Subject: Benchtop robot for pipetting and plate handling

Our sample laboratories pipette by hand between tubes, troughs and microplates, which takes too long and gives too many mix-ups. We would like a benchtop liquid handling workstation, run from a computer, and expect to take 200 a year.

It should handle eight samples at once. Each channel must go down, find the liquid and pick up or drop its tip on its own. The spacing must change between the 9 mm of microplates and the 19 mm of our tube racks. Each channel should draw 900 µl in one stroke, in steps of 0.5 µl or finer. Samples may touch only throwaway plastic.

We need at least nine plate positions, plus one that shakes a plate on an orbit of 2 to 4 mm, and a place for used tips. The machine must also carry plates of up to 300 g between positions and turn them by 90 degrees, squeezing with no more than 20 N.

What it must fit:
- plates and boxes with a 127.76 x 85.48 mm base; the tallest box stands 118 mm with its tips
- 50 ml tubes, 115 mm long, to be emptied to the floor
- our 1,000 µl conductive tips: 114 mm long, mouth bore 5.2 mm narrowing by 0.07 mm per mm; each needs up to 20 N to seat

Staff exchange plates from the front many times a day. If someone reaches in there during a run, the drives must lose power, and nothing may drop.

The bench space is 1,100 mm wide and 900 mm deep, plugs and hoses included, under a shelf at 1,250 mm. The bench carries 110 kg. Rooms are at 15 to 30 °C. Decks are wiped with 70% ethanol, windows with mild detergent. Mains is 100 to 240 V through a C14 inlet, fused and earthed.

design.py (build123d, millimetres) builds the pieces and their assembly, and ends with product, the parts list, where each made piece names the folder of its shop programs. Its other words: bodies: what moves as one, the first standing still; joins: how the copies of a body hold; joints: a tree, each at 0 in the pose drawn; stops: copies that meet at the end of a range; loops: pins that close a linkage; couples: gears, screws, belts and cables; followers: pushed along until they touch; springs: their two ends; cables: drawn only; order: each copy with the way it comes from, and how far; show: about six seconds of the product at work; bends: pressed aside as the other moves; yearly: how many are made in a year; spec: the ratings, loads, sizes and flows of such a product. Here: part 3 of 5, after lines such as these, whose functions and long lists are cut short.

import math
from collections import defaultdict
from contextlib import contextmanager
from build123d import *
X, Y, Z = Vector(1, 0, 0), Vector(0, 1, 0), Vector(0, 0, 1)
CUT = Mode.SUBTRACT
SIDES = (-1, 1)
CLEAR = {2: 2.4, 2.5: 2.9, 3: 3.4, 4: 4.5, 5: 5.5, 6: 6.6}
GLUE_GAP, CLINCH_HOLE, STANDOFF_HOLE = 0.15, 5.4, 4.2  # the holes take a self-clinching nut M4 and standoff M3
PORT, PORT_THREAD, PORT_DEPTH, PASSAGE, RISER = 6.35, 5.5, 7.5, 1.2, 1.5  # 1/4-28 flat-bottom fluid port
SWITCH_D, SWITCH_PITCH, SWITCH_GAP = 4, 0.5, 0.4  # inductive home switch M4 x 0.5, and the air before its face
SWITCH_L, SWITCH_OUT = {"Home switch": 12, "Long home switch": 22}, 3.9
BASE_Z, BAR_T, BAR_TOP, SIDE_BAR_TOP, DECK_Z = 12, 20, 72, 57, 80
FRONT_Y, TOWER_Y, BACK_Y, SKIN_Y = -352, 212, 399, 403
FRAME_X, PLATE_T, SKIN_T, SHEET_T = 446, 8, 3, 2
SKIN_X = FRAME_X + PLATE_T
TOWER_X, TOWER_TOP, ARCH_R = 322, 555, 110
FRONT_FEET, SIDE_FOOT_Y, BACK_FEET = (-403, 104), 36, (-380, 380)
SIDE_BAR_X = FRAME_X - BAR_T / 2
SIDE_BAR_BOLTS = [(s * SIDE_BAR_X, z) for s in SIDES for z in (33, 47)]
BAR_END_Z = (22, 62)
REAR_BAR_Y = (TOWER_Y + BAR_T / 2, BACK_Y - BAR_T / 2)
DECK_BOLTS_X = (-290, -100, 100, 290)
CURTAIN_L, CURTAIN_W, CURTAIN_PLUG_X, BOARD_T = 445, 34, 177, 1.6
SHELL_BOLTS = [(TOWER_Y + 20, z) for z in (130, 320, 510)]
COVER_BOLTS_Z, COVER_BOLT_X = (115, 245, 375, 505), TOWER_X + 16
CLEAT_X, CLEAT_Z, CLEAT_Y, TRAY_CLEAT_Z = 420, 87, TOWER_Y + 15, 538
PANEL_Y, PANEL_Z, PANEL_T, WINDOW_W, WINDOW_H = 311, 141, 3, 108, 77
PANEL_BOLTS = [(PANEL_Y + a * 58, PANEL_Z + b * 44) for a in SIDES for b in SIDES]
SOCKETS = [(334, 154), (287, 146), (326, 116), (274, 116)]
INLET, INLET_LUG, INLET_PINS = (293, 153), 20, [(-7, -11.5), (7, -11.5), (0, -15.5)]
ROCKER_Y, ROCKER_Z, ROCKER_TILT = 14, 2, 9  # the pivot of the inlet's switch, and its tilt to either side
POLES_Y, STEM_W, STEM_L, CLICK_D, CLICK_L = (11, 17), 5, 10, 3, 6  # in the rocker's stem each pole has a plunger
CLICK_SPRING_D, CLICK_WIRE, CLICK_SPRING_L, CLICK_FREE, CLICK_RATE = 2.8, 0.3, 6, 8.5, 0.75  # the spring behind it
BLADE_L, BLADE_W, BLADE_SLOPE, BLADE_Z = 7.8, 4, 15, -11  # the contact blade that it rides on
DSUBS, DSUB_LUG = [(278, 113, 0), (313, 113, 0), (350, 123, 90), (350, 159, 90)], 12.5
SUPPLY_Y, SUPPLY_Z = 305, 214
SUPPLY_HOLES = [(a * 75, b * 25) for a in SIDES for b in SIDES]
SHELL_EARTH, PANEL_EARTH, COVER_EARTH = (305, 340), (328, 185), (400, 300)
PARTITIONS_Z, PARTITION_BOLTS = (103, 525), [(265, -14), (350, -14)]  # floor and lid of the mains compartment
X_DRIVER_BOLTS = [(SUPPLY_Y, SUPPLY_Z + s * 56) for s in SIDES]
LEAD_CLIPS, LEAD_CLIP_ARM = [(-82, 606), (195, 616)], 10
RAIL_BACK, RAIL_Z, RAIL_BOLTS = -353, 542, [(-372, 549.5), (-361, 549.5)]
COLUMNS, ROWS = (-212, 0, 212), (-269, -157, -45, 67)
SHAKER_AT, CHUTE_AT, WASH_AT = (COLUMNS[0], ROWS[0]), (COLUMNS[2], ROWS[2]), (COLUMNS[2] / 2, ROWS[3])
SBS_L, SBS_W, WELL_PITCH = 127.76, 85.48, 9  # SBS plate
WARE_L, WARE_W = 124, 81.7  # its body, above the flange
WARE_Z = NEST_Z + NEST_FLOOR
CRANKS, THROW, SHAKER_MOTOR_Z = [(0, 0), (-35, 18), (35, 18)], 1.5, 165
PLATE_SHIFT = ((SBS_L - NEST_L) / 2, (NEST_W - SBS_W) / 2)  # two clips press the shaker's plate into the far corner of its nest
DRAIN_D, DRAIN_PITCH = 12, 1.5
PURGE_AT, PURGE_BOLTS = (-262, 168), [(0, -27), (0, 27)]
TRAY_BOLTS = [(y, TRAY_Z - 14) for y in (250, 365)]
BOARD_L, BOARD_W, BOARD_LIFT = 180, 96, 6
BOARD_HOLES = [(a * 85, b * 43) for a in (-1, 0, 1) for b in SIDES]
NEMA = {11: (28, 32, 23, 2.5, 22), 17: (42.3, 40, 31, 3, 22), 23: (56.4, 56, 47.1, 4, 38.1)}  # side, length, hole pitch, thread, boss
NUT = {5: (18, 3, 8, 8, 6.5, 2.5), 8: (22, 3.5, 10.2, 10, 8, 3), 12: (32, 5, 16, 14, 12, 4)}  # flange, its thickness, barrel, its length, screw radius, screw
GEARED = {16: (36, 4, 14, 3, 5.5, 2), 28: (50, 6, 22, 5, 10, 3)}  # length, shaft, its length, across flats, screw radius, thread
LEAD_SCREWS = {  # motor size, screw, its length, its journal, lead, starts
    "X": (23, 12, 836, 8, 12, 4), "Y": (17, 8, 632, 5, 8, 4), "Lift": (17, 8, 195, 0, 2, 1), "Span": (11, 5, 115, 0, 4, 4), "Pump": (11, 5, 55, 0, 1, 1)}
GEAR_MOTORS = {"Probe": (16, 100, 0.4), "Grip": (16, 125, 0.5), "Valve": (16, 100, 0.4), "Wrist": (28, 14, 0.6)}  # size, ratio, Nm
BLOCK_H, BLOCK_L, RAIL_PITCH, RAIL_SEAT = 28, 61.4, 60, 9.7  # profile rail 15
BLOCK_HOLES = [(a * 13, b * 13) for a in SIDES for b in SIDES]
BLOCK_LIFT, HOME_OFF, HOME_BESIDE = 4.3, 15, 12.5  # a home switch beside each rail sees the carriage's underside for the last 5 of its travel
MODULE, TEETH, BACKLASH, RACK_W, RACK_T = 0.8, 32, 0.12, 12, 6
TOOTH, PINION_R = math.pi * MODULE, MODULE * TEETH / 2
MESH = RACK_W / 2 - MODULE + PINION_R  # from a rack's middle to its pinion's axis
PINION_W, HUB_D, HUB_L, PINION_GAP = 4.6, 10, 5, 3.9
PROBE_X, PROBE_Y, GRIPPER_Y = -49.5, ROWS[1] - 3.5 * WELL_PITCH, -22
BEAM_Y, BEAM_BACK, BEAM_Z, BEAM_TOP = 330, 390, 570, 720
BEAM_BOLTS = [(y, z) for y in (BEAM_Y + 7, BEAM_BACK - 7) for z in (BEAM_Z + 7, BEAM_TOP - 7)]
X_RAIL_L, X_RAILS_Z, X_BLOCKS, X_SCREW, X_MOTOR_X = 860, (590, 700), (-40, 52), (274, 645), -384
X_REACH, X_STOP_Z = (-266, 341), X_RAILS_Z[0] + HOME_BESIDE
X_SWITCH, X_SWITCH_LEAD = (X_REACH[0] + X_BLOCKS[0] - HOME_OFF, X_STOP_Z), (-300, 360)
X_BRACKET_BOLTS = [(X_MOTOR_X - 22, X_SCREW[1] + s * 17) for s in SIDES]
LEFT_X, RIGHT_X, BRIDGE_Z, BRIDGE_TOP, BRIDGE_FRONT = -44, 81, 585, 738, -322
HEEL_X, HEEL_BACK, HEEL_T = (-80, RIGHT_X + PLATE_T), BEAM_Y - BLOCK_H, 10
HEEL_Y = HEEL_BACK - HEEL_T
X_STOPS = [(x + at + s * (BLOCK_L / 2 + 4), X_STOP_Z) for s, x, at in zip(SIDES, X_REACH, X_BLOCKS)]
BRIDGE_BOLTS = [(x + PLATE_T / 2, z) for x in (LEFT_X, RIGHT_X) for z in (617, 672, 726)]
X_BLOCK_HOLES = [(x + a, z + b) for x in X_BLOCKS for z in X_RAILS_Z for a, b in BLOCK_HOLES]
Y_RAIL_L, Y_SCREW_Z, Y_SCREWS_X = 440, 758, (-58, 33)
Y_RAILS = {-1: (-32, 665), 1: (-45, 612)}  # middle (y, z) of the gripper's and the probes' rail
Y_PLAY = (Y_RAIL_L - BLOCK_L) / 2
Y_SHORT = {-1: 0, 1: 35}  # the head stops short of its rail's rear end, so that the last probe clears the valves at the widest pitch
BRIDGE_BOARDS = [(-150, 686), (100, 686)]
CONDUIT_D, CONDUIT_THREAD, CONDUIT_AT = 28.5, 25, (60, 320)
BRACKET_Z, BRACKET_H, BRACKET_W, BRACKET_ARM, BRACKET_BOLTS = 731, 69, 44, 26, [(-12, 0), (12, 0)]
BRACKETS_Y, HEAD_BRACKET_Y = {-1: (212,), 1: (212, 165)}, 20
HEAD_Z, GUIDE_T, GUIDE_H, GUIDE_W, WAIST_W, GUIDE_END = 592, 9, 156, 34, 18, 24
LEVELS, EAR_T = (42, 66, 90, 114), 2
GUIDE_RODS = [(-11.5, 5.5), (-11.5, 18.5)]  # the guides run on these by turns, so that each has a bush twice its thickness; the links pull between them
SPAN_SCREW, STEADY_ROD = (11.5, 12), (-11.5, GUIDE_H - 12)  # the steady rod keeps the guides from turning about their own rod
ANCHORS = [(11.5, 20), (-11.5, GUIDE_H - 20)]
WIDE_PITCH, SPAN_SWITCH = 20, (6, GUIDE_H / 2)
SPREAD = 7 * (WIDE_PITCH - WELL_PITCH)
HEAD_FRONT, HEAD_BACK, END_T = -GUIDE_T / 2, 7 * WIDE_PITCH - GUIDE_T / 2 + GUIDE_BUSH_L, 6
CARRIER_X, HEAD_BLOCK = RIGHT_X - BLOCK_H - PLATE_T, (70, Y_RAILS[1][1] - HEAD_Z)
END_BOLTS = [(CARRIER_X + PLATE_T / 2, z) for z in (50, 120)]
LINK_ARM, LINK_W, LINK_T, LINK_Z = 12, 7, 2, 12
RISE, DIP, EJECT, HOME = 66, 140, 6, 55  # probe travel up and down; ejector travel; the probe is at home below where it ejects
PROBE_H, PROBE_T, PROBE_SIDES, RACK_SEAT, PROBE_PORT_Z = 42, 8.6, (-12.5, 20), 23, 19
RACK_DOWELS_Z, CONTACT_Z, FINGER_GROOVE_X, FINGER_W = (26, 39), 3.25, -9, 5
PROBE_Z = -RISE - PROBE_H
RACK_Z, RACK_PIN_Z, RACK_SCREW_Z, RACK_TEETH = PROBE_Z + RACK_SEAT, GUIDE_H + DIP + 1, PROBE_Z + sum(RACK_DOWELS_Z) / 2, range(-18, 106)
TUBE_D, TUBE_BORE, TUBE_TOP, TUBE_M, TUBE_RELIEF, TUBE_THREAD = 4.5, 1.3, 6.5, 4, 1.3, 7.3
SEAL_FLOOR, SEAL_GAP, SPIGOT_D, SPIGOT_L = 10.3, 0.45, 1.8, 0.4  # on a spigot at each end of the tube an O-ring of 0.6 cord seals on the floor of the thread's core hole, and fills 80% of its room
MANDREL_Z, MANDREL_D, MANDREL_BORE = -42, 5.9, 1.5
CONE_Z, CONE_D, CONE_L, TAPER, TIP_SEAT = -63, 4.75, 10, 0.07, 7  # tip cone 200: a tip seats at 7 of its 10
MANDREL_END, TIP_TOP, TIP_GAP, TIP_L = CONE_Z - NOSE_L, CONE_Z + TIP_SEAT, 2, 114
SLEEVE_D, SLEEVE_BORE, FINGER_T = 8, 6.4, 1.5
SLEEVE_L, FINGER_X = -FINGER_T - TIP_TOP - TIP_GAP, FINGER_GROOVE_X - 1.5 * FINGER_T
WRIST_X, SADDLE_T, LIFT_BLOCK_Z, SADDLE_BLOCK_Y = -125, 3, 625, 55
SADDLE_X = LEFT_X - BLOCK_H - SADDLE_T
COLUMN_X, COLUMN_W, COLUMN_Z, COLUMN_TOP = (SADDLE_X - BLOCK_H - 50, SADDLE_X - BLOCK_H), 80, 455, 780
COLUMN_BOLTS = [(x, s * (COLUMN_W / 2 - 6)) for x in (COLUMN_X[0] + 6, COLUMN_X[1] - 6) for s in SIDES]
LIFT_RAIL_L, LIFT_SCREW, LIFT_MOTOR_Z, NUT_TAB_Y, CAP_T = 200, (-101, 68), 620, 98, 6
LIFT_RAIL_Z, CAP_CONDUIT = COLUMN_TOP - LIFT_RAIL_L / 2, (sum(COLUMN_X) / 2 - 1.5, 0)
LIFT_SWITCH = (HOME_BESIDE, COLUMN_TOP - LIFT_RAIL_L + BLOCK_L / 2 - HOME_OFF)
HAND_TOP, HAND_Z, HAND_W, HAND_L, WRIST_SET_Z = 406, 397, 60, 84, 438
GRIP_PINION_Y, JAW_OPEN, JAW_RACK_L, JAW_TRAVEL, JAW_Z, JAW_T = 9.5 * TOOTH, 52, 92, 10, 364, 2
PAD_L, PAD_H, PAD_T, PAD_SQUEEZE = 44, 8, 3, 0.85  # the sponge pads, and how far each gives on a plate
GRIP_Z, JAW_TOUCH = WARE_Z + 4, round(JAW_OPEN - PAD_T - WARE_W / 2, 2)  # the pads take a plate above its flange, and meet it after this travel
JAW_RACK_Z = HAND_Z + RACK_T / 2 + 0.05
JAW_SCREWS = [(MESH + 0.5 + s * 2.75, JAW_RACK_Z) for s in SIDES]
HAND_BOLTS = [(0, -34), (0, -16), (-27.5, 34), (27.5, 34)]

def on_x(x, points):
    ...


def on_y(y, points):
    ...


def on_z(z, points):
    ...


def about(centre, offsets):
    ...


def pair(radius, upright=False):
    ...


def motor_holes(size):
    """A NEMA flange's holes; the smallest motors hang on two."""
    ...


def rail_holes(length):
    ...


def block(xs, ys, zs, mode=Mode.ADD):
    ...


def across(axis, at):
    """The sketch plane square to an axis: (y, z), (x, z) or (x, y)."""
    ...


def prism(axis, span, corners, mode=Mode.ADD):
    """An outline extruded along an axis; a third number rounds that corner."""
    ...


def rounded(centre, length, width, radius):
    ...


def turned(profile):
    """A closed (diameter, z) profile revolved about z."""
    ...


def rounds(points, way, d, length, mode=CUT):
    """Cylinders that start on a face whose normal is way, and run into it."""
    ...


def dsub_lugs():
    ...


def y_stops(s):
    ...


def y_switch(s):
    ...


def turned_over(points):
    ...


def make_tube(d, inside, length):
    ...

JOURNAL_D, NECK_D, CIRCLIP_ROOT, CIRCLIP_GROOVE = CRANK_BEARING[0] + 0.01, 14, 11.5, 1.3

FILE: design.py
# ---- Bought parts


def make_screw(name):
    kind, size = name.split(" screw M")
    d, length = map(float, size.split("x"))
    cap = {2: 3.8, 2.5: 4.5, 3: 5.5, 4: 7, 5: 8.5, 6: 10}[d]
    head = {"Cap": [(d, 0), (cap, 0), (cap, d), (0, d)], "Pan": [(d, 0), (2 * d, 0), (2 * d, 0.4 * d), (1.2 * d, 0.8 * d), (0, 0.8 * d)],
            "Button": [(d, 0), (1.9 * d, 0), (1.8 * d, 0.2 * d), (0.8 * d, 0.55 * d), (0, 0.55 * d)], "Sunk": [(d, -0.62 * d), (2.24 * d, 0), (0, 0)], "Set": [(d, 0), (0, 0)]}[kind]
    with BuildPart() as screw:
        turned([(0, -length), (d, -length), *head])
        with BuildSketch(Plane.XY.offset(head[-1][1])):
            RegularPolygon(0.3 * d, 6)
        extrude(amount=-0.4 * d, mode=CUT)
    return screw.part


def make_round(profile):
    with BuildPart() as part:
        turned(profile)
    return part.part


def make_thumbscrew(d, length):
    high = 2 * d + 1.5
    return make_round([(0, -length), (d, -length), (d, 0), (2 * d, 0), (2 * d, 0.6 * high), (4 * d, 0.6 * high), (4 * d, high), (0, high)])


def make_shoulder_screw(d, length, thread, thread_l):
    return make_round([(0, -thread_l), (thread, -thread_l), (thread, 0), (d, 0), (d, length), (1.7 * d, length), (1.7 * d, length + 0.75 * d), (0, length + 0.75 * d)])


NUT_T = 4
FOOT = [(0, -BASE_Z), (25, -BASE_Z), (25, -9), (22, -8), (8, -8), (8, 25), (0, 25)]
CONDUIT_FITTING = [(20, -14), (CONDUIT_THREAD, -14), (CONDUIT_THREAD, 0), (34, 0), (34, 8), (36, 8), (36, 26), (CONDUIT_D, 26), (CONDUIT_D, 6), (20, 6)]
DRAIN_BARB = [(8, -11), (DRAIN_D, -11), (DRAIN_D, 0), (18, 0), (18, 6), (10, 6), (10, 18), (11.5, 18), (9.5, 26), (8, 26)]
LEVEL_CONTACT = [(0, TUBE_D / 2 - PROBE_SIDES[1]), (1, TUBE_D / 2 - PROBE_SIDES[1]), (1, -14), (2.3, -14), (2.3, -7), (3, -7), (3, 0), (4.5, 0), (4.5, 5), (0, 5)]
SOCKET = [(0, -14), (12, -14), (12, 0), (17, 0), (17, 3), (12, 3), (12, 8), (8.2, 8), (8.2, 1), (0, 1)]
CABLE_PLUG = [(0, 1), (8.2, 1), (8.2, 8), (12, 8), (12, 3), (16, 3), (16, 20), (14, 22), (14, 36), (8, 46), (0, 46)]
CLINCH_NUT = [(4, -0.9), (CLINCH_HOLE, -0.9), (CLINCH_HOLE, 0), (7.9, 0), (7.9, 2), (4, 2)]
TIP_MOUTH = CONE_D + TAPER * TIP_SEAT - 0.04
TIP = [(TIP_MOUTH, 0), (7.4, 0), (7.2, -12), (6.8, -12.5), (6.4, -80), (1.6, -TIP_L), (0.8, -TIP_L), (5.4, -80), (5.6, -14), (TIP_MOUTH - 10 * TAPER, -10)]
TUBE_50 = [(0, 0), (5, 0), (28, 15), (29.3, 115), (27.3, 115), (26, 15.5), (4, 1.2), (0, 1.2)]


def make_fitting(tube):
    return make_round([(tube, -PORT_DEPTH), (5.2, -PORT_DEPTH), (5.2, -5), (PORT, -5), (PORT, 1), (8, 1), (8, 8), (tube, 8)])


def make_grommet(hole, bore):
    return make_round([(bore, -2), (hole + 1, -2), (hole + 3, 0), (hole, 0), (hole, SHEET_T), (hole + 5, SHEET_T), (hole + 5, SHEET_T + 2), (bore, SHEET_T + 2)])


def make_cable_bush(hole, length):
    d, bore = hole + 0.08, 0.8 * hole
    return make_round([(bore, -1), (hole + 2, -1), (hole + 2, 0), (d, 0), (d, length), (bore, length)])


def make_o_ring(inside, cord):
    with BuildPart() as ring:
        Torus((inside + cord) / 2, cord / 2)
    return ring.part


def make_inner_ring(d, outside, width):
    return make_tube(d + 0.32 * (outside - d), d, width)


def make_outer_ring(d, outside, width):
    seal, rim = d + 0.32 * (outside - d) + 0.06, d + 0.7 * (outside - d)
    return make_round([(seal, 0.3), (rim, 0.3), (rim, 0), (outside, 0), (outside, width), (rim, width), (rim, width - 0.3), (seal, width - 0.3)])


def make_circlip():
    inside, lug = CIRCLIP_ROOT / 2, 3.3
    with BuildPart() as ring:
        with BuildSketch():
            with Locations((0, 0.36)):
                Circle(inside + 1.44)
            with Locations((0, -7)):
                Rectangle(10.1, 7)
                Rectangle(lug, 7, mode=CUT)
            Circle(inside + lug, mode=Mode.INTERSECT)
            Circle(inside, mode=CUT)
        extrude(amount=1)
        rounds(on_z(1, [(s * 3.35, -6.5) for s in SIDES]), Z, 1.7, 1)
    return ring.part


def hexagon(across_flats, span):
    with BuildSketch(across(Z, span[0])) as outline:
        RegularPolygon(across_flats / 2, 6, major_radius=False)
    extrude(outline.sketch, span[1] - span[0])


def make_foot():
    with BuildPart() as foot:
        turned(FOOT)
        hexagon(13, (-8, -NUT_T))
    return foot.part


def make_jack_post():
    with BuildPart() as post:
        hexagon(4.75, (0, 5))
        rounds([Vector()], Z, 2.5, 4, Mode.ADD)
        rounds([Z * 5], Z, 2.85, 4)
    return post.part


def make_lead_clip():
    with BuildPart() as clip:
        rounds([Vector(0, 5, 3.2)], Y, 6.4, 10, Mode.ADD)
        prism(Z, (0, 2.4), [(0, -5), (LEAD_CLIP_ARM + 5, -5, 4), (LEAD_CLIP_ARM + 5, 5, 4), (0, 5)])
        rounds([Vector(0, 5, 3.2)], Y, 4, 10)
        rounds([Vector(LEAD_CLIP_ARM, 0, 2.4)], Z, 4.4, 2.4)
    return clip.part


def make_nut(across_flats, bore, height):
    with BuildPart() as nut:
        with BuildSketch():
            RegularPolygon(across_flats / 2, 6, major_radius=False)
            Circle(bore / 2, mode=CUT)
        extrude(amount=height)
    return nut.part


def make_ring_terminal():
    with BuildPart() as lug:
        prism(Z, (0, 0.8), rounded((3, 0), 14, 8, 3.9))
        rounds([Vector(16, 0, 2.25)], X, 4.5, 9, Mode.ADD)
        rounds([Z], Z, 4.3, 1)
    return lug.part


def rail_section(play):
    w, n = 7.5 + play, 5.5 + play
    half = [(w, 0), (w, 6.75), (n, 8.7), (n, 10.2), (w, 12), (w, 15 + play)]
    return half + [(-y, z) for y, z in half[::-1]]


def make_rail(length):
    with BuildPart() as rail:
        prism(X, (-length / 2, length / 2), rail_section(0))
        with Locations(*[(x, 0, 15) for x in rail_holes(length)]):
            CounterBoreHole(4.5 / 2, 7.5 / 2, 15 - RAIL_SEAT)
    return rail.part


def make_rail_block():
    with BuildPart() as carriage:
        block((-19.7, 19.7), (-17, 17), (BLOCK_LIFT, BLOCK_H))
        block((-BLOCK_L / 2, BLOCK_L / 2), (-16.5, 16.5), (BLOCK_LIFT, BLOCK_H - 1))
        prism(X, (-BLOCK_L, BLOCK_L), rail_section(0.03), CUT)
        rounds(on_z(BLOCK_H, BLOCK_HOLES), Z, 4, 6)
    return carriage.part


def make_stepper(size, shaft):
    side, length, pitch, thread, boss = NEMA[size]
    with BuildPart() as motor:
        Box(side, side, length, align=(Align.CENTER, Align.CENTER, Align.MAX))
        chamfer(motor.edges().filter_by(Axis.Z), side / 11)
        rounds([Z * 2], Z, boss, 2, Mode.ADD)
        rounds([Z * 2], Z, shaft + 0.1, 14)
        rounds(on_z(0, [(a * pitch / 2, b * pitch / 2) for a in SIDES for b in SIDES]), Z, thread, 4.5)
    return motor.part


def make_lead_screw(d, length, journal=0):
    end = [(d, length - 10), (journal - 0.03, length - 10), (journal - 0.03, length)] if journal else [(d, length)]
    return make_round([(0, -11.9), (d, -11.9), *end, (0, length)])


def make_lead_nut(d):
    flange, thick, barrel, length, radius, screw = NUT[d]
    with BuildPart() as nut:
        turned([(d + 0.1, -length), (barrel, -length), (barrel, 0), (flange, 0), (flange, thick), (d + 0.1, thick)])
        rounds(on_z(thick, pair(radius)), Z, CLEAR[screw], thick)
    return nut.part


def make_gear_motor(size):
    length, shaft, _, _, radius, thread = GEARED[size]
    with BuildPart() as motor:
        turned([(0, -length), (size - 1, -length), (size - 1, -length / 2), (size, -length / 2), (size, 0), (shaft + 0.1, 0), (shaft + 0.1, -8), (0, -8)])
        rounds(on_z(0, pair(radius)), Z, thread, 5)
    return motor.part


def make_shaft(d, length, flats, inside):
    with BuildPart() as shaft:
        turned([(0, -inside), (d, -inside), (d, length), (0, length)])
        for s in SIDES:
            block((s * flats / 2, s * d), (-d, d), (length * 0.45, length), CUT)
    return shaft.part


def on_stem(y, down=0):
    """A place on the rocker's stem, with z along it, away from the pivot."""
    return Pos(0, y, ROCKER_Z) * Rot(0, 180 + ROCKER_TILT, 0) * Pos(0, 0, down)


def make_inlet():
    wall = -(on_stem(ROCKER_Y, STEM_L) * Pos(STEM_W / 2, 0)).position.X
    with BuildPart() as inlet:
        prism(Z, (0, 3), [(-15.5, -25.75, 3), (15.5, -25.75, 3), (15.5, -8), (25, -4, 2), (25, 4, 2), (15.5, 8), (15.5, 25.75, 3), (-15.5, 25.75, 3), (-15.5, 8), (-25, 4, 2), (-25, -4, 2), (-15.5, -8)])
        prism(Z, (-24, 0), rounded((0, 0), 27.1, 47.1, 2))
        prism(Z, (-14, 3), [(-12, -5.5), (12, -5.5), (12, -16), (7, -21.5), (-7, -21.5), (-12, -16)], CUT)
        for x, y in INLET_PINS:
            block((x - 1, x + 1), (y - 2, y + 2), (-14, 0))
            block((x - 2.4, x + 2.4), (y - 0.4, y + 0.4), (-32, -24))
        block((-11, 11), (-3.5, 4), (3, 3.8))  # fuse drawer
        block((-10.2, 10.2), (7.8, 20.2), (-4, 3), CUT)
        block((-wall, wall), (7.8, 20.2), (BLADE_Z, 0), CUT)  # its walls stop the rocker's stem
        rounds(on_y(7, [(0, ROCKER_Z)]), -Y, 2.1, 14)
        rounds(on_z(3, pair(INLET_LUG)), Z, CLEAR[3], 3)
    return inlet.part


def make_rocker():
    with BuildPart() as rocker:
        prism(Y, (8, 20), [(-9, 0), (9, -1), (9, 3.5), (0, 4.5), (-9, 6.5)])
        rounds(on_y(7.1, [(0, ROCKER_Z)]), -Y, 2, 13.8, Mode.ADD)
        with Locations(on_stem(ROCKER_Y, STEM_L / 2)):
            Box(STEM_W, 12, STEM_L)
        with Locations(*[on_stem(y, STEM_L / 2) for y in POLES_Y]):
            Cylinder(CLICK_D / 2 + 0.05, STEM_L, mode=CUT)
    return rocker.part


def make_rocker_plunger():
    with BuildPart() as plunger:
        Cylinder(CLICK_D / 2, CLICK_L - CLICK_D / 2, align=(Align.CENTER, Align.CENTER, Align.MIN))
        with Locations((0, 0, CLICK_L - CLICK_D / 2)):
            Sphere(CLICK_D / 2)
    return plunger.part


def make_contact_blade():
    nose, slope = on_stem(0, CLICK_SPRING_L + CLICK_L - CLICK_D / 2).position, math.radians(BLADE_SLOPE)
    crest = nose.Z - nose.X * math.tan(slope) - CLICK_D / 2 / math.cos(slope)
    edge = crest - BLADE_L / 2 * math.tan(slope)
    with BuildPart() as blade:
        prism(Y, (-BLADE_W / 2, BLADE_W / 2), [(-BLADE_L / 2, BLADE_Z), (BLADE_L / 2, BLADE_Z), (BLADE_L / 2, edge), (0, crest), (-BLADE_L / 2, edge)])
    return blade.part


def make_dsub():
    with BuildPart() as socket:
        prism(Z, (0, 1), rounded((0, 0), 31, 12.5, 1))
        prism(Z, (1, 7), [(-7.4, -4, 2), (7.4, -4, 2), (8.6, 4, 2), (-8.6, 4, 2)])
        prism(Z, (-8, 0), rounded((0, 0), 19.3, 10.7, 2))
        rounds(on_z(1, pair(DSUB_LUG)), Z, 3, 1)
    return socket.part


def make_supply():
    with BuildPart() as supply:
        block((-107.5, 90.5), (-57.5, 57.5), (0, 30))
        block((90.5, 107.5), (-57.5, 57.5), (0, 14))
        rounds(on_z(0, SUPPLY_HOLES), -Z, 4, 5)
    return supply.part


def make_x_driver():
    with BuildPart() as driver:
        block((-60, 60), (-38, 38), (0, 3))
        block((-50, 50), (-38, 38), (0, 34))
        rounds(on_z(3, [(z - SUPPLY_Z, 0) for _, z in X_DRIVER_BOLTS]), Z, CLEAR[4], 3)
    return driver.part


def make_status_lamp():
    with BuildPart() as lamp:
        Box(76, 16, 2, align=(Align.CENTER, Align.CENTER, Align.MIN))
        rounds([Vector()], Z, 5.9, 4, Mode.ADD)  # its lead leaves through this stem
    return lamp.part


def make_purge_pump():
    with BuildPart() as pump:
        prism(Z, (0, 3), rounded((0, 0), 40, 64, 4))
        prism(X, (-46, 46), rounded((0, 27), 42, 48, 5))
        rounds(on_x(56, [(-9, 30), (9, 30)]), X, 2.6, 10, Mode.ADD)  # barbs for tube 3.2 x 2.1
        rounds(on_z(3, PURGE_BOLTS), Z, CLEAR[4], 3)
    return pump.part


def wells():
    return [((a - 5.5) * WELL_PITCH, (b - 3.5) * WELL_PITCH) for a in range(12) for b in range(8)]


def make_ware(height, well, depth, places, ribs=False):
    """Labware on the SBS footprint: a flange, a body and its wells."""
    with BuildPart() as ware:
        prism(Z, (0, 2.41), rounded((0, 0), SBS_L, SBS_W, 3))
        prism(Z, (2.41, height), rounded((0, 0), WARE_L, WARE_W, 3))
        rounds(on_z(height, places), Z, well, depth)
        if ribs:
            with Locations((0, 0, height / 2 + 4)):
                with GridLocations(WARE_L, WELL_PITCH, 2, 8):
                    Box(1.6, 3, height - 8, mode=CUT)
    return ware.part


def make_filling(d, bore, height, places):
    with BuildPart() as filling:
        with BuildSketch():
            with Locations(*places):
                Circle(d / 2)
                Circle(bore / 2, mode=CUT)
        extrude(amount=height)
    return filling.part


SMALL_TUBES = [((a - 2.5) * 19, (b - 1.5) * 19) for a in range(6) for b in range(4)]


# ---- Assembly: where each copy stands, what it moves with, and the way it goes in

places, bodies, groups = defaultdict(list), defaultdict(list, frame=[]), []
joins, joints, stops, couples, loops, followers, springs, cables = ([] for _ in range(8))
ends, boards = defaultdict(list), []  # where leads and lines end; where the drive boards lie
bench = [{"at": Location(), "body": "frame", "steps": []}]  # the product, and the groups being built aside
HERE = [Location()]


def aim(point, way, x_dir=None):
    return Location(Plane(origin=point, x_dir=x_dir, z_dir=way))


def spot(*point):
    """A point of the group on the bench, in the product."""
    return [round(c, 3) for c in (bench[-1]["at"] * Pos(*point)).position]


def heading(way):
    return [round(a - b, 3) for a, b in zip(spot(way), spot(0, 0, 0))]


def place(name, where, body=None):
    places[name].append(bench[-1]["at"] * where)
    bodies[body or bench[-1]["body"]].append(f"{name}-{len(places[name])}")
    return last(name)


def last(name, back=0):
    return f"{name}-{len(places[name]) - back}"

def step(copies, *path):
    bench[-1]["steps"].append({"put": copies, "path": [heading(move) for move in path]})


def put(name, spots, *path, body=None, **joined):
    """Copies that go in together; path is their way out; press="Hand-1" or the like joins them to that copy."""
    copies = [place(name, where, body) for where in spots]
    step(copies, *path)
    joins.extend([copy, other, kind] for copy in copies for kind, other in joined.items())
    return copies[-1]


@contextmanager
def moved(at, body=None, **more):
    bench.append({**bench[-1], "at": bench[-1]["at"] * at, "body": body or bench[-1]["body"], **more})
    yield
    bench.pop()


@contextmanager
def group(name, *path, at=Location(), body=None):
    """What is built aside, and then goes in as one."""
    with moved(at, body, steps=[]):
        yield
        groups.append({"group": name, "steps": bench[-1]["steps"]})
    step([f"@{name}"], *path)


def screw(name, points, way, body=None):  # set screws, pivots, probe tubes, mandrels, switches and the shaker's screws go in with thread locker
    put(name, [aim(p, way) for p in points], way * (float(name.split("x")[-1]) + 1), body=body)


def joint(name, kind, on, at, axis, reach=None, **more):
    """Each joint moves the body of its own name."""
    joints.append({"name": name, "type": kind, "on": on, "moves": name, "at": spot(at), "axis": heading(axis), **({"range": list(reach)} if reach else {}), **more})


def slide(name, on, at, axis, reach, meets, **more):
    reach = [round(end, 1) for end in reach]
    joint(name, "slide", on, at, axis, reach, **more)
    stops.extend({"joint": name, "at": end, "between": list(between)} for end, between in zip(reach, meets) if between)


def end(name, at, way):
    ends[name].append([(bench[-1]["body"], spot(at + way * t)) for t in (0, 4)])


def fitting(name, points, way, piece="Fitting"):
    put(piece, [aim(p, way) for p in points], way * 12)
    for p in points:
        end(name, p + way * 8, way)


def home_switch(name, face, back, way_out, piece="Home switch"):
    """The controller finds zero on it at power-up, and tries it again between moves to see that no steps were lost."""
    put(piece, [aim(face, back)], way_out * 24)
    end(f"{name} switch", face + back * SWITCH_L[piece], back)


def bearing(name, at, way, body, housing, *path):
    """A ball bearing, pressed into its housing; its inner ring turns with body."""
    step([place(f"{name} bearing inner", aim(at, way), body), place(f"{name} bearing outer", aim(at, way))], *path)
    joins.append([last(f"{name} bearing outer"), housing, "press"])
    return last(f"{name} bearing inner")


def conduit_end(name, at, thickness=SHEET_T):
    put("Conduit fitting", [Pos(at)], Z * 16)
    put("Conduit nut", [aim(at - Z * thickness, -Z)], Z * -14)
    ends[f"{name} conduit"].append([(bench[-1]["body"], spot(at + Z * t)) for t in (-22, 7, 40)])


def conduit_bracket(name, x, y, reach, floor=0):
    """Its leg's outer face is at x, and its arm reaches along x."""
    with group(f"{name} bracket {y}", Z * 90, at=Pos(x, y, BRACKET_Z - floor) * Rot(0, 0, 90 - 90 * reach)):
        put("Conduit bracket", HERE, X * -20)
        conduit_end(name, Vector(BRACKET_ARM, 0, BRACKET_H))
    screw("Button screw M4x8", on_x(x, about((y, BRACKET_Z - floor), BRACKET_BOLTS)), X * -reach)


def rail(length, at, along, way, blocks=(), body=None):
    put(f"Rail {length}", [aim(at, way, along)], way * 30)
    screw("Cap screw M4x16", [at + along * t + way * RAIL_SEAT for t in rail_holes(length)], way)
    for t in blocks:
        put("Rail block", [aim(at + along * t, way, along)], along * length, body=body)


def stepper(name, at, way, screws, thickness, body=None):
    """A lead screw motor on a plate of this thickness."""
    (size, _, length, *_), body = LEAD_SCREWS[name], body or f"{name} screw"
    where = aim(at, way, Y if way in (X, -Z) else X)
    step([place(f"{name} motor", where), place(f"{name} screw", where, body)], way * -length)
    screw(screws, [(where * Pos(*hole, thickness)).position for hole in motor_holes(size)], way)
    joint(body, "hinge", bench[-1]["body"], at, way)
    end(name, at - way * NEMA[size][1], -way)


def lead_nut(name, at, way, along, screws):
    _, thick, _, _, radius, _ = NUT[LEAD_SCREWS[name][1]]
    put(f"{name} nut", [aim(at, way, along)], way * 20)
    screw(screws, [at + along * s * radius + way * thick for s in SIDES], way)


def driven(follower, name, sense, body=None):
    *_, lead, starts = LEAD_SCREWS[name]
    couples.append({"follows": follower, "drive": body or f"{name} screw", "ratio": -sense * lead / 360, "starts": starts, "between": [last(f"{name} nut"), last(f"{name} screw")]})


def gear_motor(name, at, way, holes, flats, body, reach=None):
    # holds_by: there is no brake; the motor's detent, through its gearbox, holds the shaft when the power is off
    step([place(f"{name} motor", aim(at, way, holes)), place(f"{name} shaft", aim(at, way, flats), body)], way * -25)
    joint(body, "hinge", bench[-1]["body"], at, way, reach, holds_by=[last(f"{name} motor"), last(f"{name} shaft")])
    end(name, at - way * GEARED[GEAR_MOTORS[name][0]][0], -way)


def pinion(flange, way, tooth, body, *path):
    put("Pinion", [aim(flange + way * PINION_GAP, way, tooth)], *path, body=body)
    screw("Set screw M3x3", [flange + way * (PINION_GAP + PINION_W + HUB_L / 2) + tooth * 4.5], tooth, body)




def board(at, way, along, sheet=None, piece="Drive board", holes=BOARD_HOLES):
    """On spacers over tapped holes, or on standoffs that are clinched into a sheet. All four drive boards are alike, so some sockets stay empty."""
    where = aim(at, way, along)
    boards.append((bench[-1]["body"], bench[-1]["at"] * where))
    if sheet:
        put("Standoff", [where * Pos(*hole, -SHEET_T) for hole in holes], way * -10, press=sheet)
    else:
        put("Spacer 6", [where * Pos(*hole) for hole in holes], way * 8)
    put(piece, [where * Pos(0, 0, BOARD_LIFT)], way * 20)
    screw(f"Pan screw M3x{8 if sheet else 12}", [(where * Pos(*hole, BOARD_LIFT + BOARD_T)).position for hole in holes], way)


def earth(sheet, at, way, thickness, toward=Z):
    """A stud from the sheet's far face, on masked bare metal, with a lug, a lock washer and a nut."""
    put("Earth stud", [aim(at, way)], way * -14, press=sheet)
    for name, height in (("Earth lug", 0), ("Lock washer", 0.8), ("Earth nut", 1.7)):
        put(name, [aim(at + way * (thickness + height), way, toward)], way * 14)
    end("Earth", at + way * (thickness + 2.25) + toward * 16, toward)


def socket(at, way, thickness):
    put("Socket", [aim(at, way)], way * 20)
    put("Socket nut", [aim(at - way * thickness, -way)], way * -16)
    end("Socket", at - way * 14, -way)


def feet(points):
    """Each is set by its hexagon, and locked by a nut against the bar."""
    for x, y in points:
        with group(f"foot {len(places['Foot']) + 1}", Z * -30, at=Pos(x, y, BASE_Z)):
            put("Foot", HERE, Z * -30)
            put("Foot nut", [Pos(0, 0, -NUT_T)], Z * 30)


PROBES = [f"probe {k + 1}" for k in range(8)]
RAISED = {probe: HOME for probe in PROBES}  # the tips pass over all labware
PLATE_AT = Vector(*SHAKER_AT, WARE_Z) + X * THROW + PLATE_SHIFT  # the plate on the parked shaker
OVER_NEST = {**RAISED, "bridge": PLATE_AT.X - WRIST_X - PROBE_X, "gripper": PLATE_AT.Y - GRIPPER_Y}  # the gripper stands over it
AT_PLATE = {**OVER_NEST, "lift": GRIP_Z - JAW_Z}  # the plate lies between its pads


def fit_base():
    put("Front bar", HERE, Z * 80)
    put("Side bar", [Pos(s * SIDE_BAR_X, 0) for s in SIDES], Z * 80)
    screw("Sunk screw M6x35", on_y(FRONT_Y, SIDE_BAR_BOLTS), -Y)
    put("Rear bar", HERE, Y * 40)
    screw("Cap screw M6x35", on_y(TOWER_Y + BAR_T, SIDE_BAR_BOLTS), Y)
    feet([(x, FRONT_Y + BAR_T / 2) for x in FRONT_FEET] + [(s * SIDE_BAR_X, SIDE_FOOT_Y) for s in SIDES])
    put("Deck", HERE, Z * 30)
    screw("Sunk screw M5x20", on_z(DECK_Z, [(x, y) for x in DECK_BOLTS_X for y in (FRONT_Y + BAR_T / 2, REAR_BAR_Y[0])]), Z)
    put("Left frame", HERE, X * -30)
    with group("back bar", X * 30, Y * 60):
        put("Back bar", HERE, Z * 80)
        feet([(x, REAR_BAR_Y[1]) for x in BACK_FEET])
    put("Front rail", HERE, Y * -80)


def screw_frame(s):
    screw("Sunk screw M6x20", on_x(s * SKIN_X, [(y, z) for y in REAR_BAR_Y for z in BAR_END_Z] + BEAM_BOLTS), s * X)
    screw("Sunk screw M4x16", on_x(s * SKIN_X, RAIL_BOLTS), s * X)


def fit_guide(k):
    """Guides 5 to 8 are turned over, so that their motors hang on the left."""
    n, flipped, level = k + 1, k > 3, LEVELS[k % 4]
    body, flange = f"guide {n}" if k else "head", Vector(MESH, GUIDE_T / 2, level)
    tooth = X.rotate(Axis.Y, -(math.degrees((level - GUIDE_H * flipped) / PINION_R) % (360 / TEETH)))
    with group(f"guide {n}", Y * 200, at=Pos(0, k * WELL_PITCH), body=body):
        with moved(Rot(0, 0, 180 * flipped), PROBES[k]):
            rack = put("Probe rack", HERE, Z * 20)
            put("Dowel 2x18", [aim((-9, 0, RACK_PIN_Z), X)], X * -20, press=rack)
        with moved(Pos(0, 0, GUIDE_H) * Rot(0, 180, 0) if flipped else Location()):
            guide = put("Last guide" if k == 7 else f"Guide {'ABCD'[k % 4]}", HERE, Z * (240 if flipped else -240))
            gear_motor("Probe", flange, -Y, Z, tooth, f"pinion {n}")
            screw("Pan screw M2x5", on_y(GUIDE_T / 2 - EAR_T, about((MESH, level), pair(GEARED[16][4], True))), -Y)
            pinion(flange, -Y, tooth, f"pinion {n}", Y * -16)
            home_switch("Probe", Vector(-RACK_W / 2 - SWITCH_GAP, 0, GUIDE_H / 2), -X, -X)
            if k:  # each bush is reamed once it is pressed in, and runs in grease
                rod = (turned_over(GUIDE_RODS) if flipped else GUIDE_RODS)[k % 2]
                put("Guide bush" if k == 7 else "Middle bush", [aim(p, Y) for p in on_y(-GUIDE_T / 2, [rod])], Y * 20, press=guide)
            if k == 7:
                lead_nut("Span", *on_y(GUIDE_T / 2, turned_over([SPAN_SCREW])), Y, Z, "Cap screw M2.5x8")
    couples.append({"follows": PROBES[k], "drive": f"pinion {n}", "ratio": math.radians(PINION_R) * (1 if flipped else -1), "between": [rack, last("Pinion")]})
    return guide, body


def fit_probe(k, guide, body):
    n = k + 1
    with group(PROBES[k], Z * -30, at=Pos(0, k * WELL_PITCH, PROBE_Z), body=PROBES[k]):
        seal = SEAL_FLOOR - SEAL_GAP / 2
        put("Probe tube", HERE, Z * -20)
        put("O-ring", [Pos(0, 0, TUBE_TOP + seal)], Z * 12)
        probe = put("Probe block", HERE, Z * 20)
        contact = Vector(PROBE_SIDES[1], 0, CONTACT_Z)
        put("Level contact", [aim(contact, X)], X * 20)
        end("Level", contact + X * 5, X)
        with group(f"ejector {n}", Z * -80, body=f"ejector {n}"):
            finger = put("Ejector finger", HERE, Z * 20)
            put("Ejector sleeve", [Pos(0, 0, -FINGER_T - SLEEVE_L)], Z * -20, weld=finger)
        spring = put("Ejector spring", [Pos(0, 0, MANDREL_Z)], Z * -70)
        put("O-ring", [Pos(0, 0, MANDREL_Z - seal)], Z * -12)
        put("Mandrel", HERE, Z * -30)
        fitting("probe line", [Vector(PROBE_SIDES[1], 0, PROBE_PORT_Z)], X)
        slide(PROBES[k], body, Vector(), Z, (-DIP, RISE), [(f"Dowel 2x18-{n}", guide), (probe, guide)], after={"head": ROWS[2] - ROWS[1]})
        slide(f"ejector {n}", PROBES[k], Vector(), Z, (-EJECT, 0), [None, (finger, probe)])
        followers.append({"joint": f"ejector {n}", "between": [finger, guide], "toward": 1})
        springs.append({"copy": spring, "from": [PROBES[k], spot(0, 0, MANDREL_Z)], "to": [f"ejector {n}", spot(0, 0, -FINGER_T)]})
    screw("Cap screw M3x25", [Vector(PROBE_SIDES[1], k * WELL_PITCH, RACK_SCREW_Z)], X, PROBES[k])
    put("Dowel 2x18", [aim((1, k * WELL_PITCH, PROBE_Z + z), X) for z in RACK_DOWELS_Z], X * 20, body=PROBES[k], press=f"Probe rack-{n}")


def fit_links(guides):
    """Lazy tongs: two crossed links on each guide keep all gaps equal, and put no side load on the rods."""
    rise, face = math.sqrt(LINK_ARM**2 - (WELL_PITCH / 2) ** 2), -GUIDE_W / 2
    pivots = [Vector(face, k * WELL_PITCH, LINK_Z) for k in range(8)]
    links = [(8 * chain + k + 1, k, (k + chain) % 2) for chain in (0, 1) for k in range(8)]  # number, guide, layer
    arms = [Vector(0, WELL_PITCH / 2, s * rise) for s in (1, -1)]
    with group("links", X * -20):
        for n, k, outer in links:
            put("Link", [aim(pivots[k] - X * (0.1 + (LINK_T + 0.1) * outer), -X, arms[outer])], X * (-10 if outer else 10), body=f"link {n}")
            joint(f"link {n}", "hinge", guides[k][1], pivots[k], X)
        for n, k, outer in (link for link in links if link[1] < 7):
            put("Dowel 2x4", [aim(pivots[k] + arms[outer] - X * 0.15, -X)], X * -8, body=f"link {n}", press=f"Link-{n}")
            loops.append({"between": [f"link {n}", f"link {n + 1}"], "at": spot(pivots[k] + arms[outer]), "axis": [1, 0, 0]})
    for k in range(8):
        put("Link screw", [aim(pivots[k], -X)], X * -12, body=guides[k][1])


def fit_head():
    put("Head front", HERE, Y * -20)
    put("Guide rod", [aim(p, Y) for p in on_y(HEAD_FRONT - END_T, GUIDE_RODS)], Y * 20, press="Head front-1")
    put("Steady rod", [aim(p, Y) for p in on_y(HEAD_FRONT, [STEADY_ROD])], Y * 20)
    screw("Cap screw M3x12", on_y(HEAD_FRONT - END_T, [STEADY_ROD]), -Y)
    guides = [fit_guide(k) for k in range(8)]
    screw("Sunk screw M3x12", on_y(HEAD_FRONT - END_T, ANCHORS), -Y)
    fit_links(guides)
    for k in range(8):
        fit_probe(k, *guides[k])
    with group("carrier", X * 40):
        put("Carrier", HERE, X * -20)
        put("Rail block", [aim((RIGHT_X, *HEAD_BLOCK), -X, Y)], X * 20)
        screw("Cap screw M4x12", on_x(CARRIER_X, about(HEAD_BLOCK, BLOCK_HOLES)), -X)
        conduit_bracket("head", CARRIER_X - SHEET_T, HEAD_BRACKET_Y, 1, HEAD_Z)
    screw("Cap screw M4x16", on_y(HEAD_FRONT - END_T, END_BOLTS), -Y)
    with group("head back", Y * 130):
        put("Head back", HERE, Y * -20)
        lead_nut("Y", Vector(Y_SCREWS_X[1], HEAD_BACK + END_T, Y_SCREW_Z - HEAD_Z), Y, X, "Cap screw M3x8")
        stepper("Span", Vector(SPAN_SCREW[0], HEAD_BACK + END_T, SPAN_SCREW[1]), -Y, "Sunk screw M2.5x10", END_T)
        home_switch("Span", *on_y(7 * WIDE_PITCH + GUIDE_T / 2 + SWITCH_GAP, [SPAN_SWITCH]), Y, Y, "Long home switch")
    screw("Cap screw M4x16", on_y(HEAD_BACK + END_T, END_BOLTS), Y)
    screw("Cap screw M3x12", on_y(HEAD_BACK + END_T, [STEADY_ROD]), Y)
    for k in range(1, 7):
        joint(guides[k][1], "slide", "head", Vector(0, k * WELL_PITCH, 0), Y, (0, SPREAD * k / 7))  # the links set these ends
    slide(guides[7][1], "head", Vector(0, 7 * WELL_PITCH, 0), Y, (0, SPREAD), [(guides[7][0], guides[6][0]), ("Guide bush-1", "Head back-1")])
    driven(guides[7][1], "Span", -1)


def fit_hand():
    hand = put("Hand", HERE, Z * -20)
    put("Wrist spindle", HERE, Z * 20, press=hand)
    flange = Vector(0, GRIP_PINION_Y, HAND_TOP)
    gear_motor("Grip", flange, -Z, X, X, "grip pinion")
    screw("Pan screw M2x5", on_z(HAND_TOP - EAR_T, about((0, GRIP_PINION_Y), pair(GEARED[16][4]))), -Z)
    pinion(flange, -Z, X, "grip pinion", Z * -16)
    for n, turn in ((1, 0), (2, 180)):
        with group(f"jaw {n}", Z * -50, at=Rot(0, 0, turn), body=f"jaw {n}"):
            rack = put("Jaw rack", HERE, Y * -20)
            pin = put("Dowel 2x8", [aim((MESH + 2, 0, JAW_RACK_Z + RACK_T / 2), -Z)], Z * -12, press=rack)
            jaw = put("Jaw", HERE, Y * 20)
            screw("Cap screw M2.5x8", on_y(JAW_OPEN + JAW_T, JAW_SCREWS), Y)
            put("Jaw pad", [aim((0, JAW_OPEN, JAW_Z + PAD_H / 2), -Y, X)], Y * -10, glue=jaw)
            slide(f"jaw {n}", "wrist", Vector(MESH, 0, JAW_RACK_Z), -Y, (0, JAW_TRAVEL), [(pin, "Hand cover-1"), (jaw, hand)], after=AT_PLATE)
            couples.append({"follows": f"jaw {n}", "drive": "grip pinion", "ratio": math.radians(PINION_R), "between": [rack, last("Pinion")]})
    put("Hand cover", HERE, Z * -7, X * 80)
    screw("Button screw M3x8", on_z(HAND_Z - SKIN_T, HAND_BOLTS), -Z)


def fit_gripper():
    put("Saddle", HERE, X * 20)
    put("Rail block", [aim((LEFT_X, SADDLE_BLOCK_Y, Y_RAILS[-1][1]), -X, Y)], X * 20)
    screw("Cap screw M4x8", on_x(SADDLE_X, about((SADDLE_BLOCK_Y, Y_RAILS[-1][1]), BLOCK_HOLES)), -X)
    lift_block = put("Rail block", [aim((COLUMN_X[1], 0, LIFT_BLOCK_Z), X, Z)], X * -20)
    screw("Cap screw M4x8", on_x(SADDLE_X + SADDLE_T, about((0, LIFT_BLOCK_Z), BLOCK_HOLES)), X)
    lead_nut("Y", Vector(Y_SCREWS_X[0], NUT_TAB_Y, Y_SCREW_Z), Y, Z, "Cap screw M3x8")
    stepper("Lift", Vector(*LIFT_SCREW, LIFT_MOTOR_Z), Z, "Cap screw M3x6", SADDLE_T)
    with group("column", Z * -220, body="lift"):
        put("Column", HERE, Z * 20)
        rail(LIFT_RAIL_L, Vector(COLUMN_X[1], 0, LIFT_RAIL_Z), Z, X)
        pin = put("Dowel 6x30", [aim((COLUMN_X[1] - 6, 0, COLUMN_TOP - LIFT_RAIL_L - 3), X)], X * 12, press="Column-1")
        home_switch("Lift", *on_x(COLUMN_X[1] + SWITCH_OUT, [LIFT_SWITCH]), -X, X)
        with group("column foot", Z * -60):
            put("Column foot", HERE, Z * -20)
            gear_motor("Wrist", Vector(WRIST_X, 0, COLUMN_Z), -Z, X, X, "wrist", (-180, 180))  # no hard stop: the controller keeps it to one turn, for the sake of the hand's lead
            screw("Sunk screw M3x12", on_z(COLUMN_Z - PLATE_T, about((WRIST_X, 0), pair(GEARED[28][4]))), -Z)
        screw("Sunk screw M4x16", on_z(COLUMN_Z - PLATE_T, COLUMN_BOLTS), -Z)
        with group("hand", Z * -30, at=Pos(WRIST_X, 0), body="wrist"):
            fit_hand()
        screw("Set screw M3x4", [Vector(WRIST_X + 6.5, 0, WRIST_SET_Z)], X, "wrist")
    with group("column cap", Z * 60, body="lift"):
        put("Column cap", HERE, Z * -20)
        conduit_end("gripper", Vector(*CAP_CONDUIT, COLUMN_TOP + CAP_T), CAP_T)
        lead_nut("Lift", Vector(*LIFT_SCREW, COLUMN_TOP + CAP_T), Z, X, "Cap screw M3x8")
        driven("lift", "Lift", 1)
    screw("Cap screw M4x16", on_z(COLUMN_TOP + CAP_T, COLUMN_BOLTS), Z, "lift")
    reach = (LIFT_BLOCK_Z + BLOCK_L / 2 - COLUMN_TOP, LIFT_BLOCK_Z - BLOCK_L / 2 - COLUMN_TOP + LIFT_RAIL_L)
    slide("lift", "gripper", Vector(COLUMN_X[1], 0, LIFT_BLOCK_Z), Z, reach, [("Column cap-1", lift_block), (pin, lift_block)], after=OVER_NEST)


def fit_y_axis(s, name, fit, at, block_y):
    """A rail on a side of the bridge, and what runs on it."""
    x, (y, z) = (LEFT_X if s < 0 else RIGHT_X), Y_RAILS[s]
    side = "Left bridge side-1" if s < 0 else "Right bridge side-1"
    front, rear = [aim(p + X * PLATE_T, -X) for p in on_x(x, y_stops(s))]
    rail(Y_RAIL_L, Vector(x, y, z), Y, -X)
    rear_pin = put("Dowel 6x30", [rear], X * -12, press=side)
    home_switch("Y", *on_x(x - SWITCH_OUT, y_switch(s)), X, X)
    stepper("Y", Vector(Y_SCREWS_X[s > 0], HEEL_BACK, Y_SCREW_Z), -Y, "Cap screw M3x14", HEEL_T, f"{name} screw")
    first_block = len(places["Rail block"]) + 1
    with group(name, Y * -520, at=at, body=name):
        fit()
    driven(name, "Y", -1, f"{name} screw")
    meets = [(f"Rail block-{first_block}", pin) for pin in (put("Dowel 6x30", [front], X * -12, press=side), rear_pin)]
    slide(name, "bridge", Vector(x, block_y, z), Y, (y - block_y - Y_PLAY, y - block_y + Y_PLAY - Y_SHORT[s]), meets)


def fit_bridge():
    put("Bridge heel", HERE, Y * 20)
    put("Left bridge side", HERE, Y * -20)
    with group("right bridge side", Y * -20):
        put("Right bridge side", HERE, X * 20)
        for y, z in BRIDGE_BOARDS:
            board(Vector(RIGHT_X, y, z), -X, -Y)
    screw("Sunk screw M4x20", on_y(HEEL_BACK, BRIDGE_BOLTS), Y)
    lead_nut("X", Vector(LEFT_X, *X_SCREW), -X, Z, "Cap screw M4x12")
    for name, x, y in zip(("gripper", "trunk", "head"), (LEFT_X, RIGHT_X, RIGHT_X), BRACKETS_Y[-1] + BRACKETS_Y[1]):
        conduit_bracket(name, x + PLATE_T + SHEET_T, y, -1)
    fit_y_axis(1, "head", fit_head, Pos(0, PROBE_Y, HEAD_Z), PROBE_Y + HEAD_BLOCK[0])
    fit_y_axis(-1, "gripper", fit_gripper, Pos(0, GRIPPER_Y), GRIPPER_Y + SADDLE_BLOCK_Y)
    with group("bridge nose", Y * -30):
        nose = put("Bridge nose", HERE, Y * 20)
        put("Bush 5", [aim((x, BRIDGE_FRONT, Y_SCREW_Z), -Y) for x in Y_SCREWS_X], Y * 12, press=nose)
    screw("Sunk screw M4x16", on_y(BRIDGE_FRONT - PLATE_T, BRIDGE_BOLTS), -Y)


def fit_gantry():
    beam = put("Beam", HERE, Y * 80)
    home_switch("X", *on_y(BEAM_Y - SWITCH_OUT, [X_SWITCH]), Y, -Y)
    put("Cable bush 8", [Pos(*X_SWITCH_LEAD, BEAM_Z)], Z * -10, press=beam)
    for z in X_RAILS_Z:
        rail(X_RAIL_L, Vector(0, BEAM_Y, z), X, -Y, [PROBE_X + x for x in X_BLOCKS], "bridge")
    put("Dowel 8x20", [aim(p + Y * PLATE_T, -Y) for p in on_y(BEAM_Y, X_STOPS)], Y * -12, press=beam)
    with group("bridge", Y * -60, at=Pos(PROBE_X, 0), body="bridge"):
        fit_bridge()
    put("Cap screw M4x14", [aim(p, -Y) for p in on_y(HEEL_Y, about((PROBE_X, 0), X_BLOCK_HOLES))], Y * -60, body="bridge")
    put("X bracket", HERE, Y * -20)
    screw("Cap screw M5x16", on_y(BEAM_Y - PLATE_T, X_BRACKET_BOLTS), -Y)
    stepper("X", Vector(X_MOTOR_X, *X_SCREW), X, "Cap screw M4x12", PLATE_T)
    driven("bridge", "X", 1)
    slide("bridge", "frame", Vector(PROBE_X, BEAM_Y, X_RAILS_Z[0]), X, [x - PROBE_X for x in X_REACH], [(f"Rail block-{n}", f"Dowel 8x20-{n}") for n in (1, 2)], after={**RAISED, "gripper": 90})


def fit_inlet():
    """One bought unit. Each sprung plunger climbs its blade, and past the crest throws the rocker against the other wall of its well."""
    parts = [place("Inlet", Location()), place("Rocker", Location(), "rocker")]
    joint("rocker", "hinge", "frame", Vector(0, ROCKER_Y, ROCKER_Z), -Y, (0, 2 * ROCKER_TILT), holds_by=["Rocker plunger-1", "Contact blade-1"])
    stops.extend({"joint": "rocker", "at": at, "between": ["Rocker-1", "Inlet-1"]} for at in (0, 2 * ROCKER_TILT))
    for n, y in enumerate(POLES_Y, 1):
        body, blade = f"rocker plunger {n}", place("Contact blade", Pos(0, y))
        with moved(on_stem(y)):
            spring, plunger = place("Rocker spring", Location(), "rocker"), place("Rocker plunger", Pos(0, 0, CLICK_SPRING_L), body)
            joint(body, "slide", "rocker", Z * CLICK_SPRING_L, -Z, (0, 0.6))
            followers.append({"joint": body, "between": [plunger, blade], "toward": -1})
            springs.append({"copy": spring, "from": ["rocker", spot(0, 0, 0)], "to": [body, spot(0, 0, CLICK_SPRING_L)]})
        parts += [blade, spring, plunger]
    step(parts, Z * 40)


def fit_tower(s):
    hand, inside = "Left" if s < 0 else "Right", s * (FRAME_X - SHEET_T)
    with group(f"{hand} panel", X * -s * 60):
        panel = put(f"{hand} connector panel", HERE, X * -s * 20)
        if s < 0:
            for at in on_x(-FRAME_X, SOCKETS):
                socket(at, -X, PANEL_T)
        else:
            earth(panel, Vector(FRAME_X, *PANEL_EARTH), -X, PANEL_T, -Z)
            with moved(aim((FRAME_X, *INLET), X, Z)):
                fit_inlet()
            screw("Button screw M3x6", on_x(FRAME_X + 3, about(INLET, pair(INLET_LUG, True))), X)
            put("Data socket", [aim((FRAME_X, y, z), X, Z if turn else Y) for y, z, turn in DSUBS], X * 16)
            put("Jack post", [aim(p, X) for p in on_x(FRAME_X + 1, dsub_lugs())], X * 6)
    screw("Button screw M3x8", on_x(s * (FRAME_X - PANEL_T), PANEL_BOLTS), -s * X)
    put("Cleat", [Pos(s * CLEAT_X, 0)], Z * 30)
    screw("Cap screw M4x12", [Vector(s * CLEAT_X, CLEAT_Y, BAR_TOP + 4)], Z)
    with group(f"{hand} shell", Y * -220):
        shell = put(f"{hand} tower shell", HERE, Y * -20)
        put("Clinch nut", [aim(p, -s * X) for p in on_x(inside, SHELL_BOLTS)], X * -s * 8, press=shell)
        put("Clinch nut", [aim(p, s * X) for p in on_x(s * (TOWER_X + SHEET_T), TRAY_BOLTS + [(CLEAT_Y, TRAY_CLEAT_Z)])], X * s * 8, press=shell)
        put("Clinch nut", [aim((s * COVER_BOLT_X, SKIN_Y - SHEET_T, z), -Y) for z in COVER_BOLTS_Z], Y * -8, press=shell)
        put("Grommet", [aim((s * TOWER_X, SUPPLY_Y, 380), s * X)], X * s * 10)
        if s > 0:
            put("Power supply", [aim((TOWER_X + SHEET_T, SUPPLY_Y, SUPPLY_Z), X, Z)], X * 40)
            screw("Button screw M4x6", on_x(TOWER_X, [(SUPPLY_Y + b, SUPPLY_Z + a) for a, b in SUPPLY_HOLES]), -X)
            earth(shell, Vector(TOWER_X, *SHELL_EARTH), X, SHEET_T)
            for z, path in zip(PARTITIONS_Z, ([Z * -40], [X * 2.2, Z * 60])):
                bolts = on_x(TOWER_X + 2 * SHEET_T, about((0, z), PARTITION_BOLTS))
                put("Partition", [Pos(0, 0, z)], *path)
                put("Lock washer", [aim(p, X) for p in bolts], X * 6)
                screw("Button screw M4x5", [p + X * 0.9 for p in bolts], X)
        else:
            put("X driver", [aim((-TOWER_X - SHEET_T, SUPPLY_Y, SUPPLY_Z), -X, Z)], X * -40)
            screw("Button screw M4x10", on_x(-TOWER_X, X_DRIVER_BOLTS), X)
            put("Driver nut", [aim(p, -X) for p in on_x(-TOWER_X - SHEET_T - 3, X_DRIVER_BOLTS)], X * -8)
    screw("Sunk screw M4x16", on_x(s * SKIN_X, SHELL_BOLTS), s * X)
    screw("Button screw M4x6", [Vector(s * CLEAT_X, TOWER_Y, CLEAT_Z)], -Y)
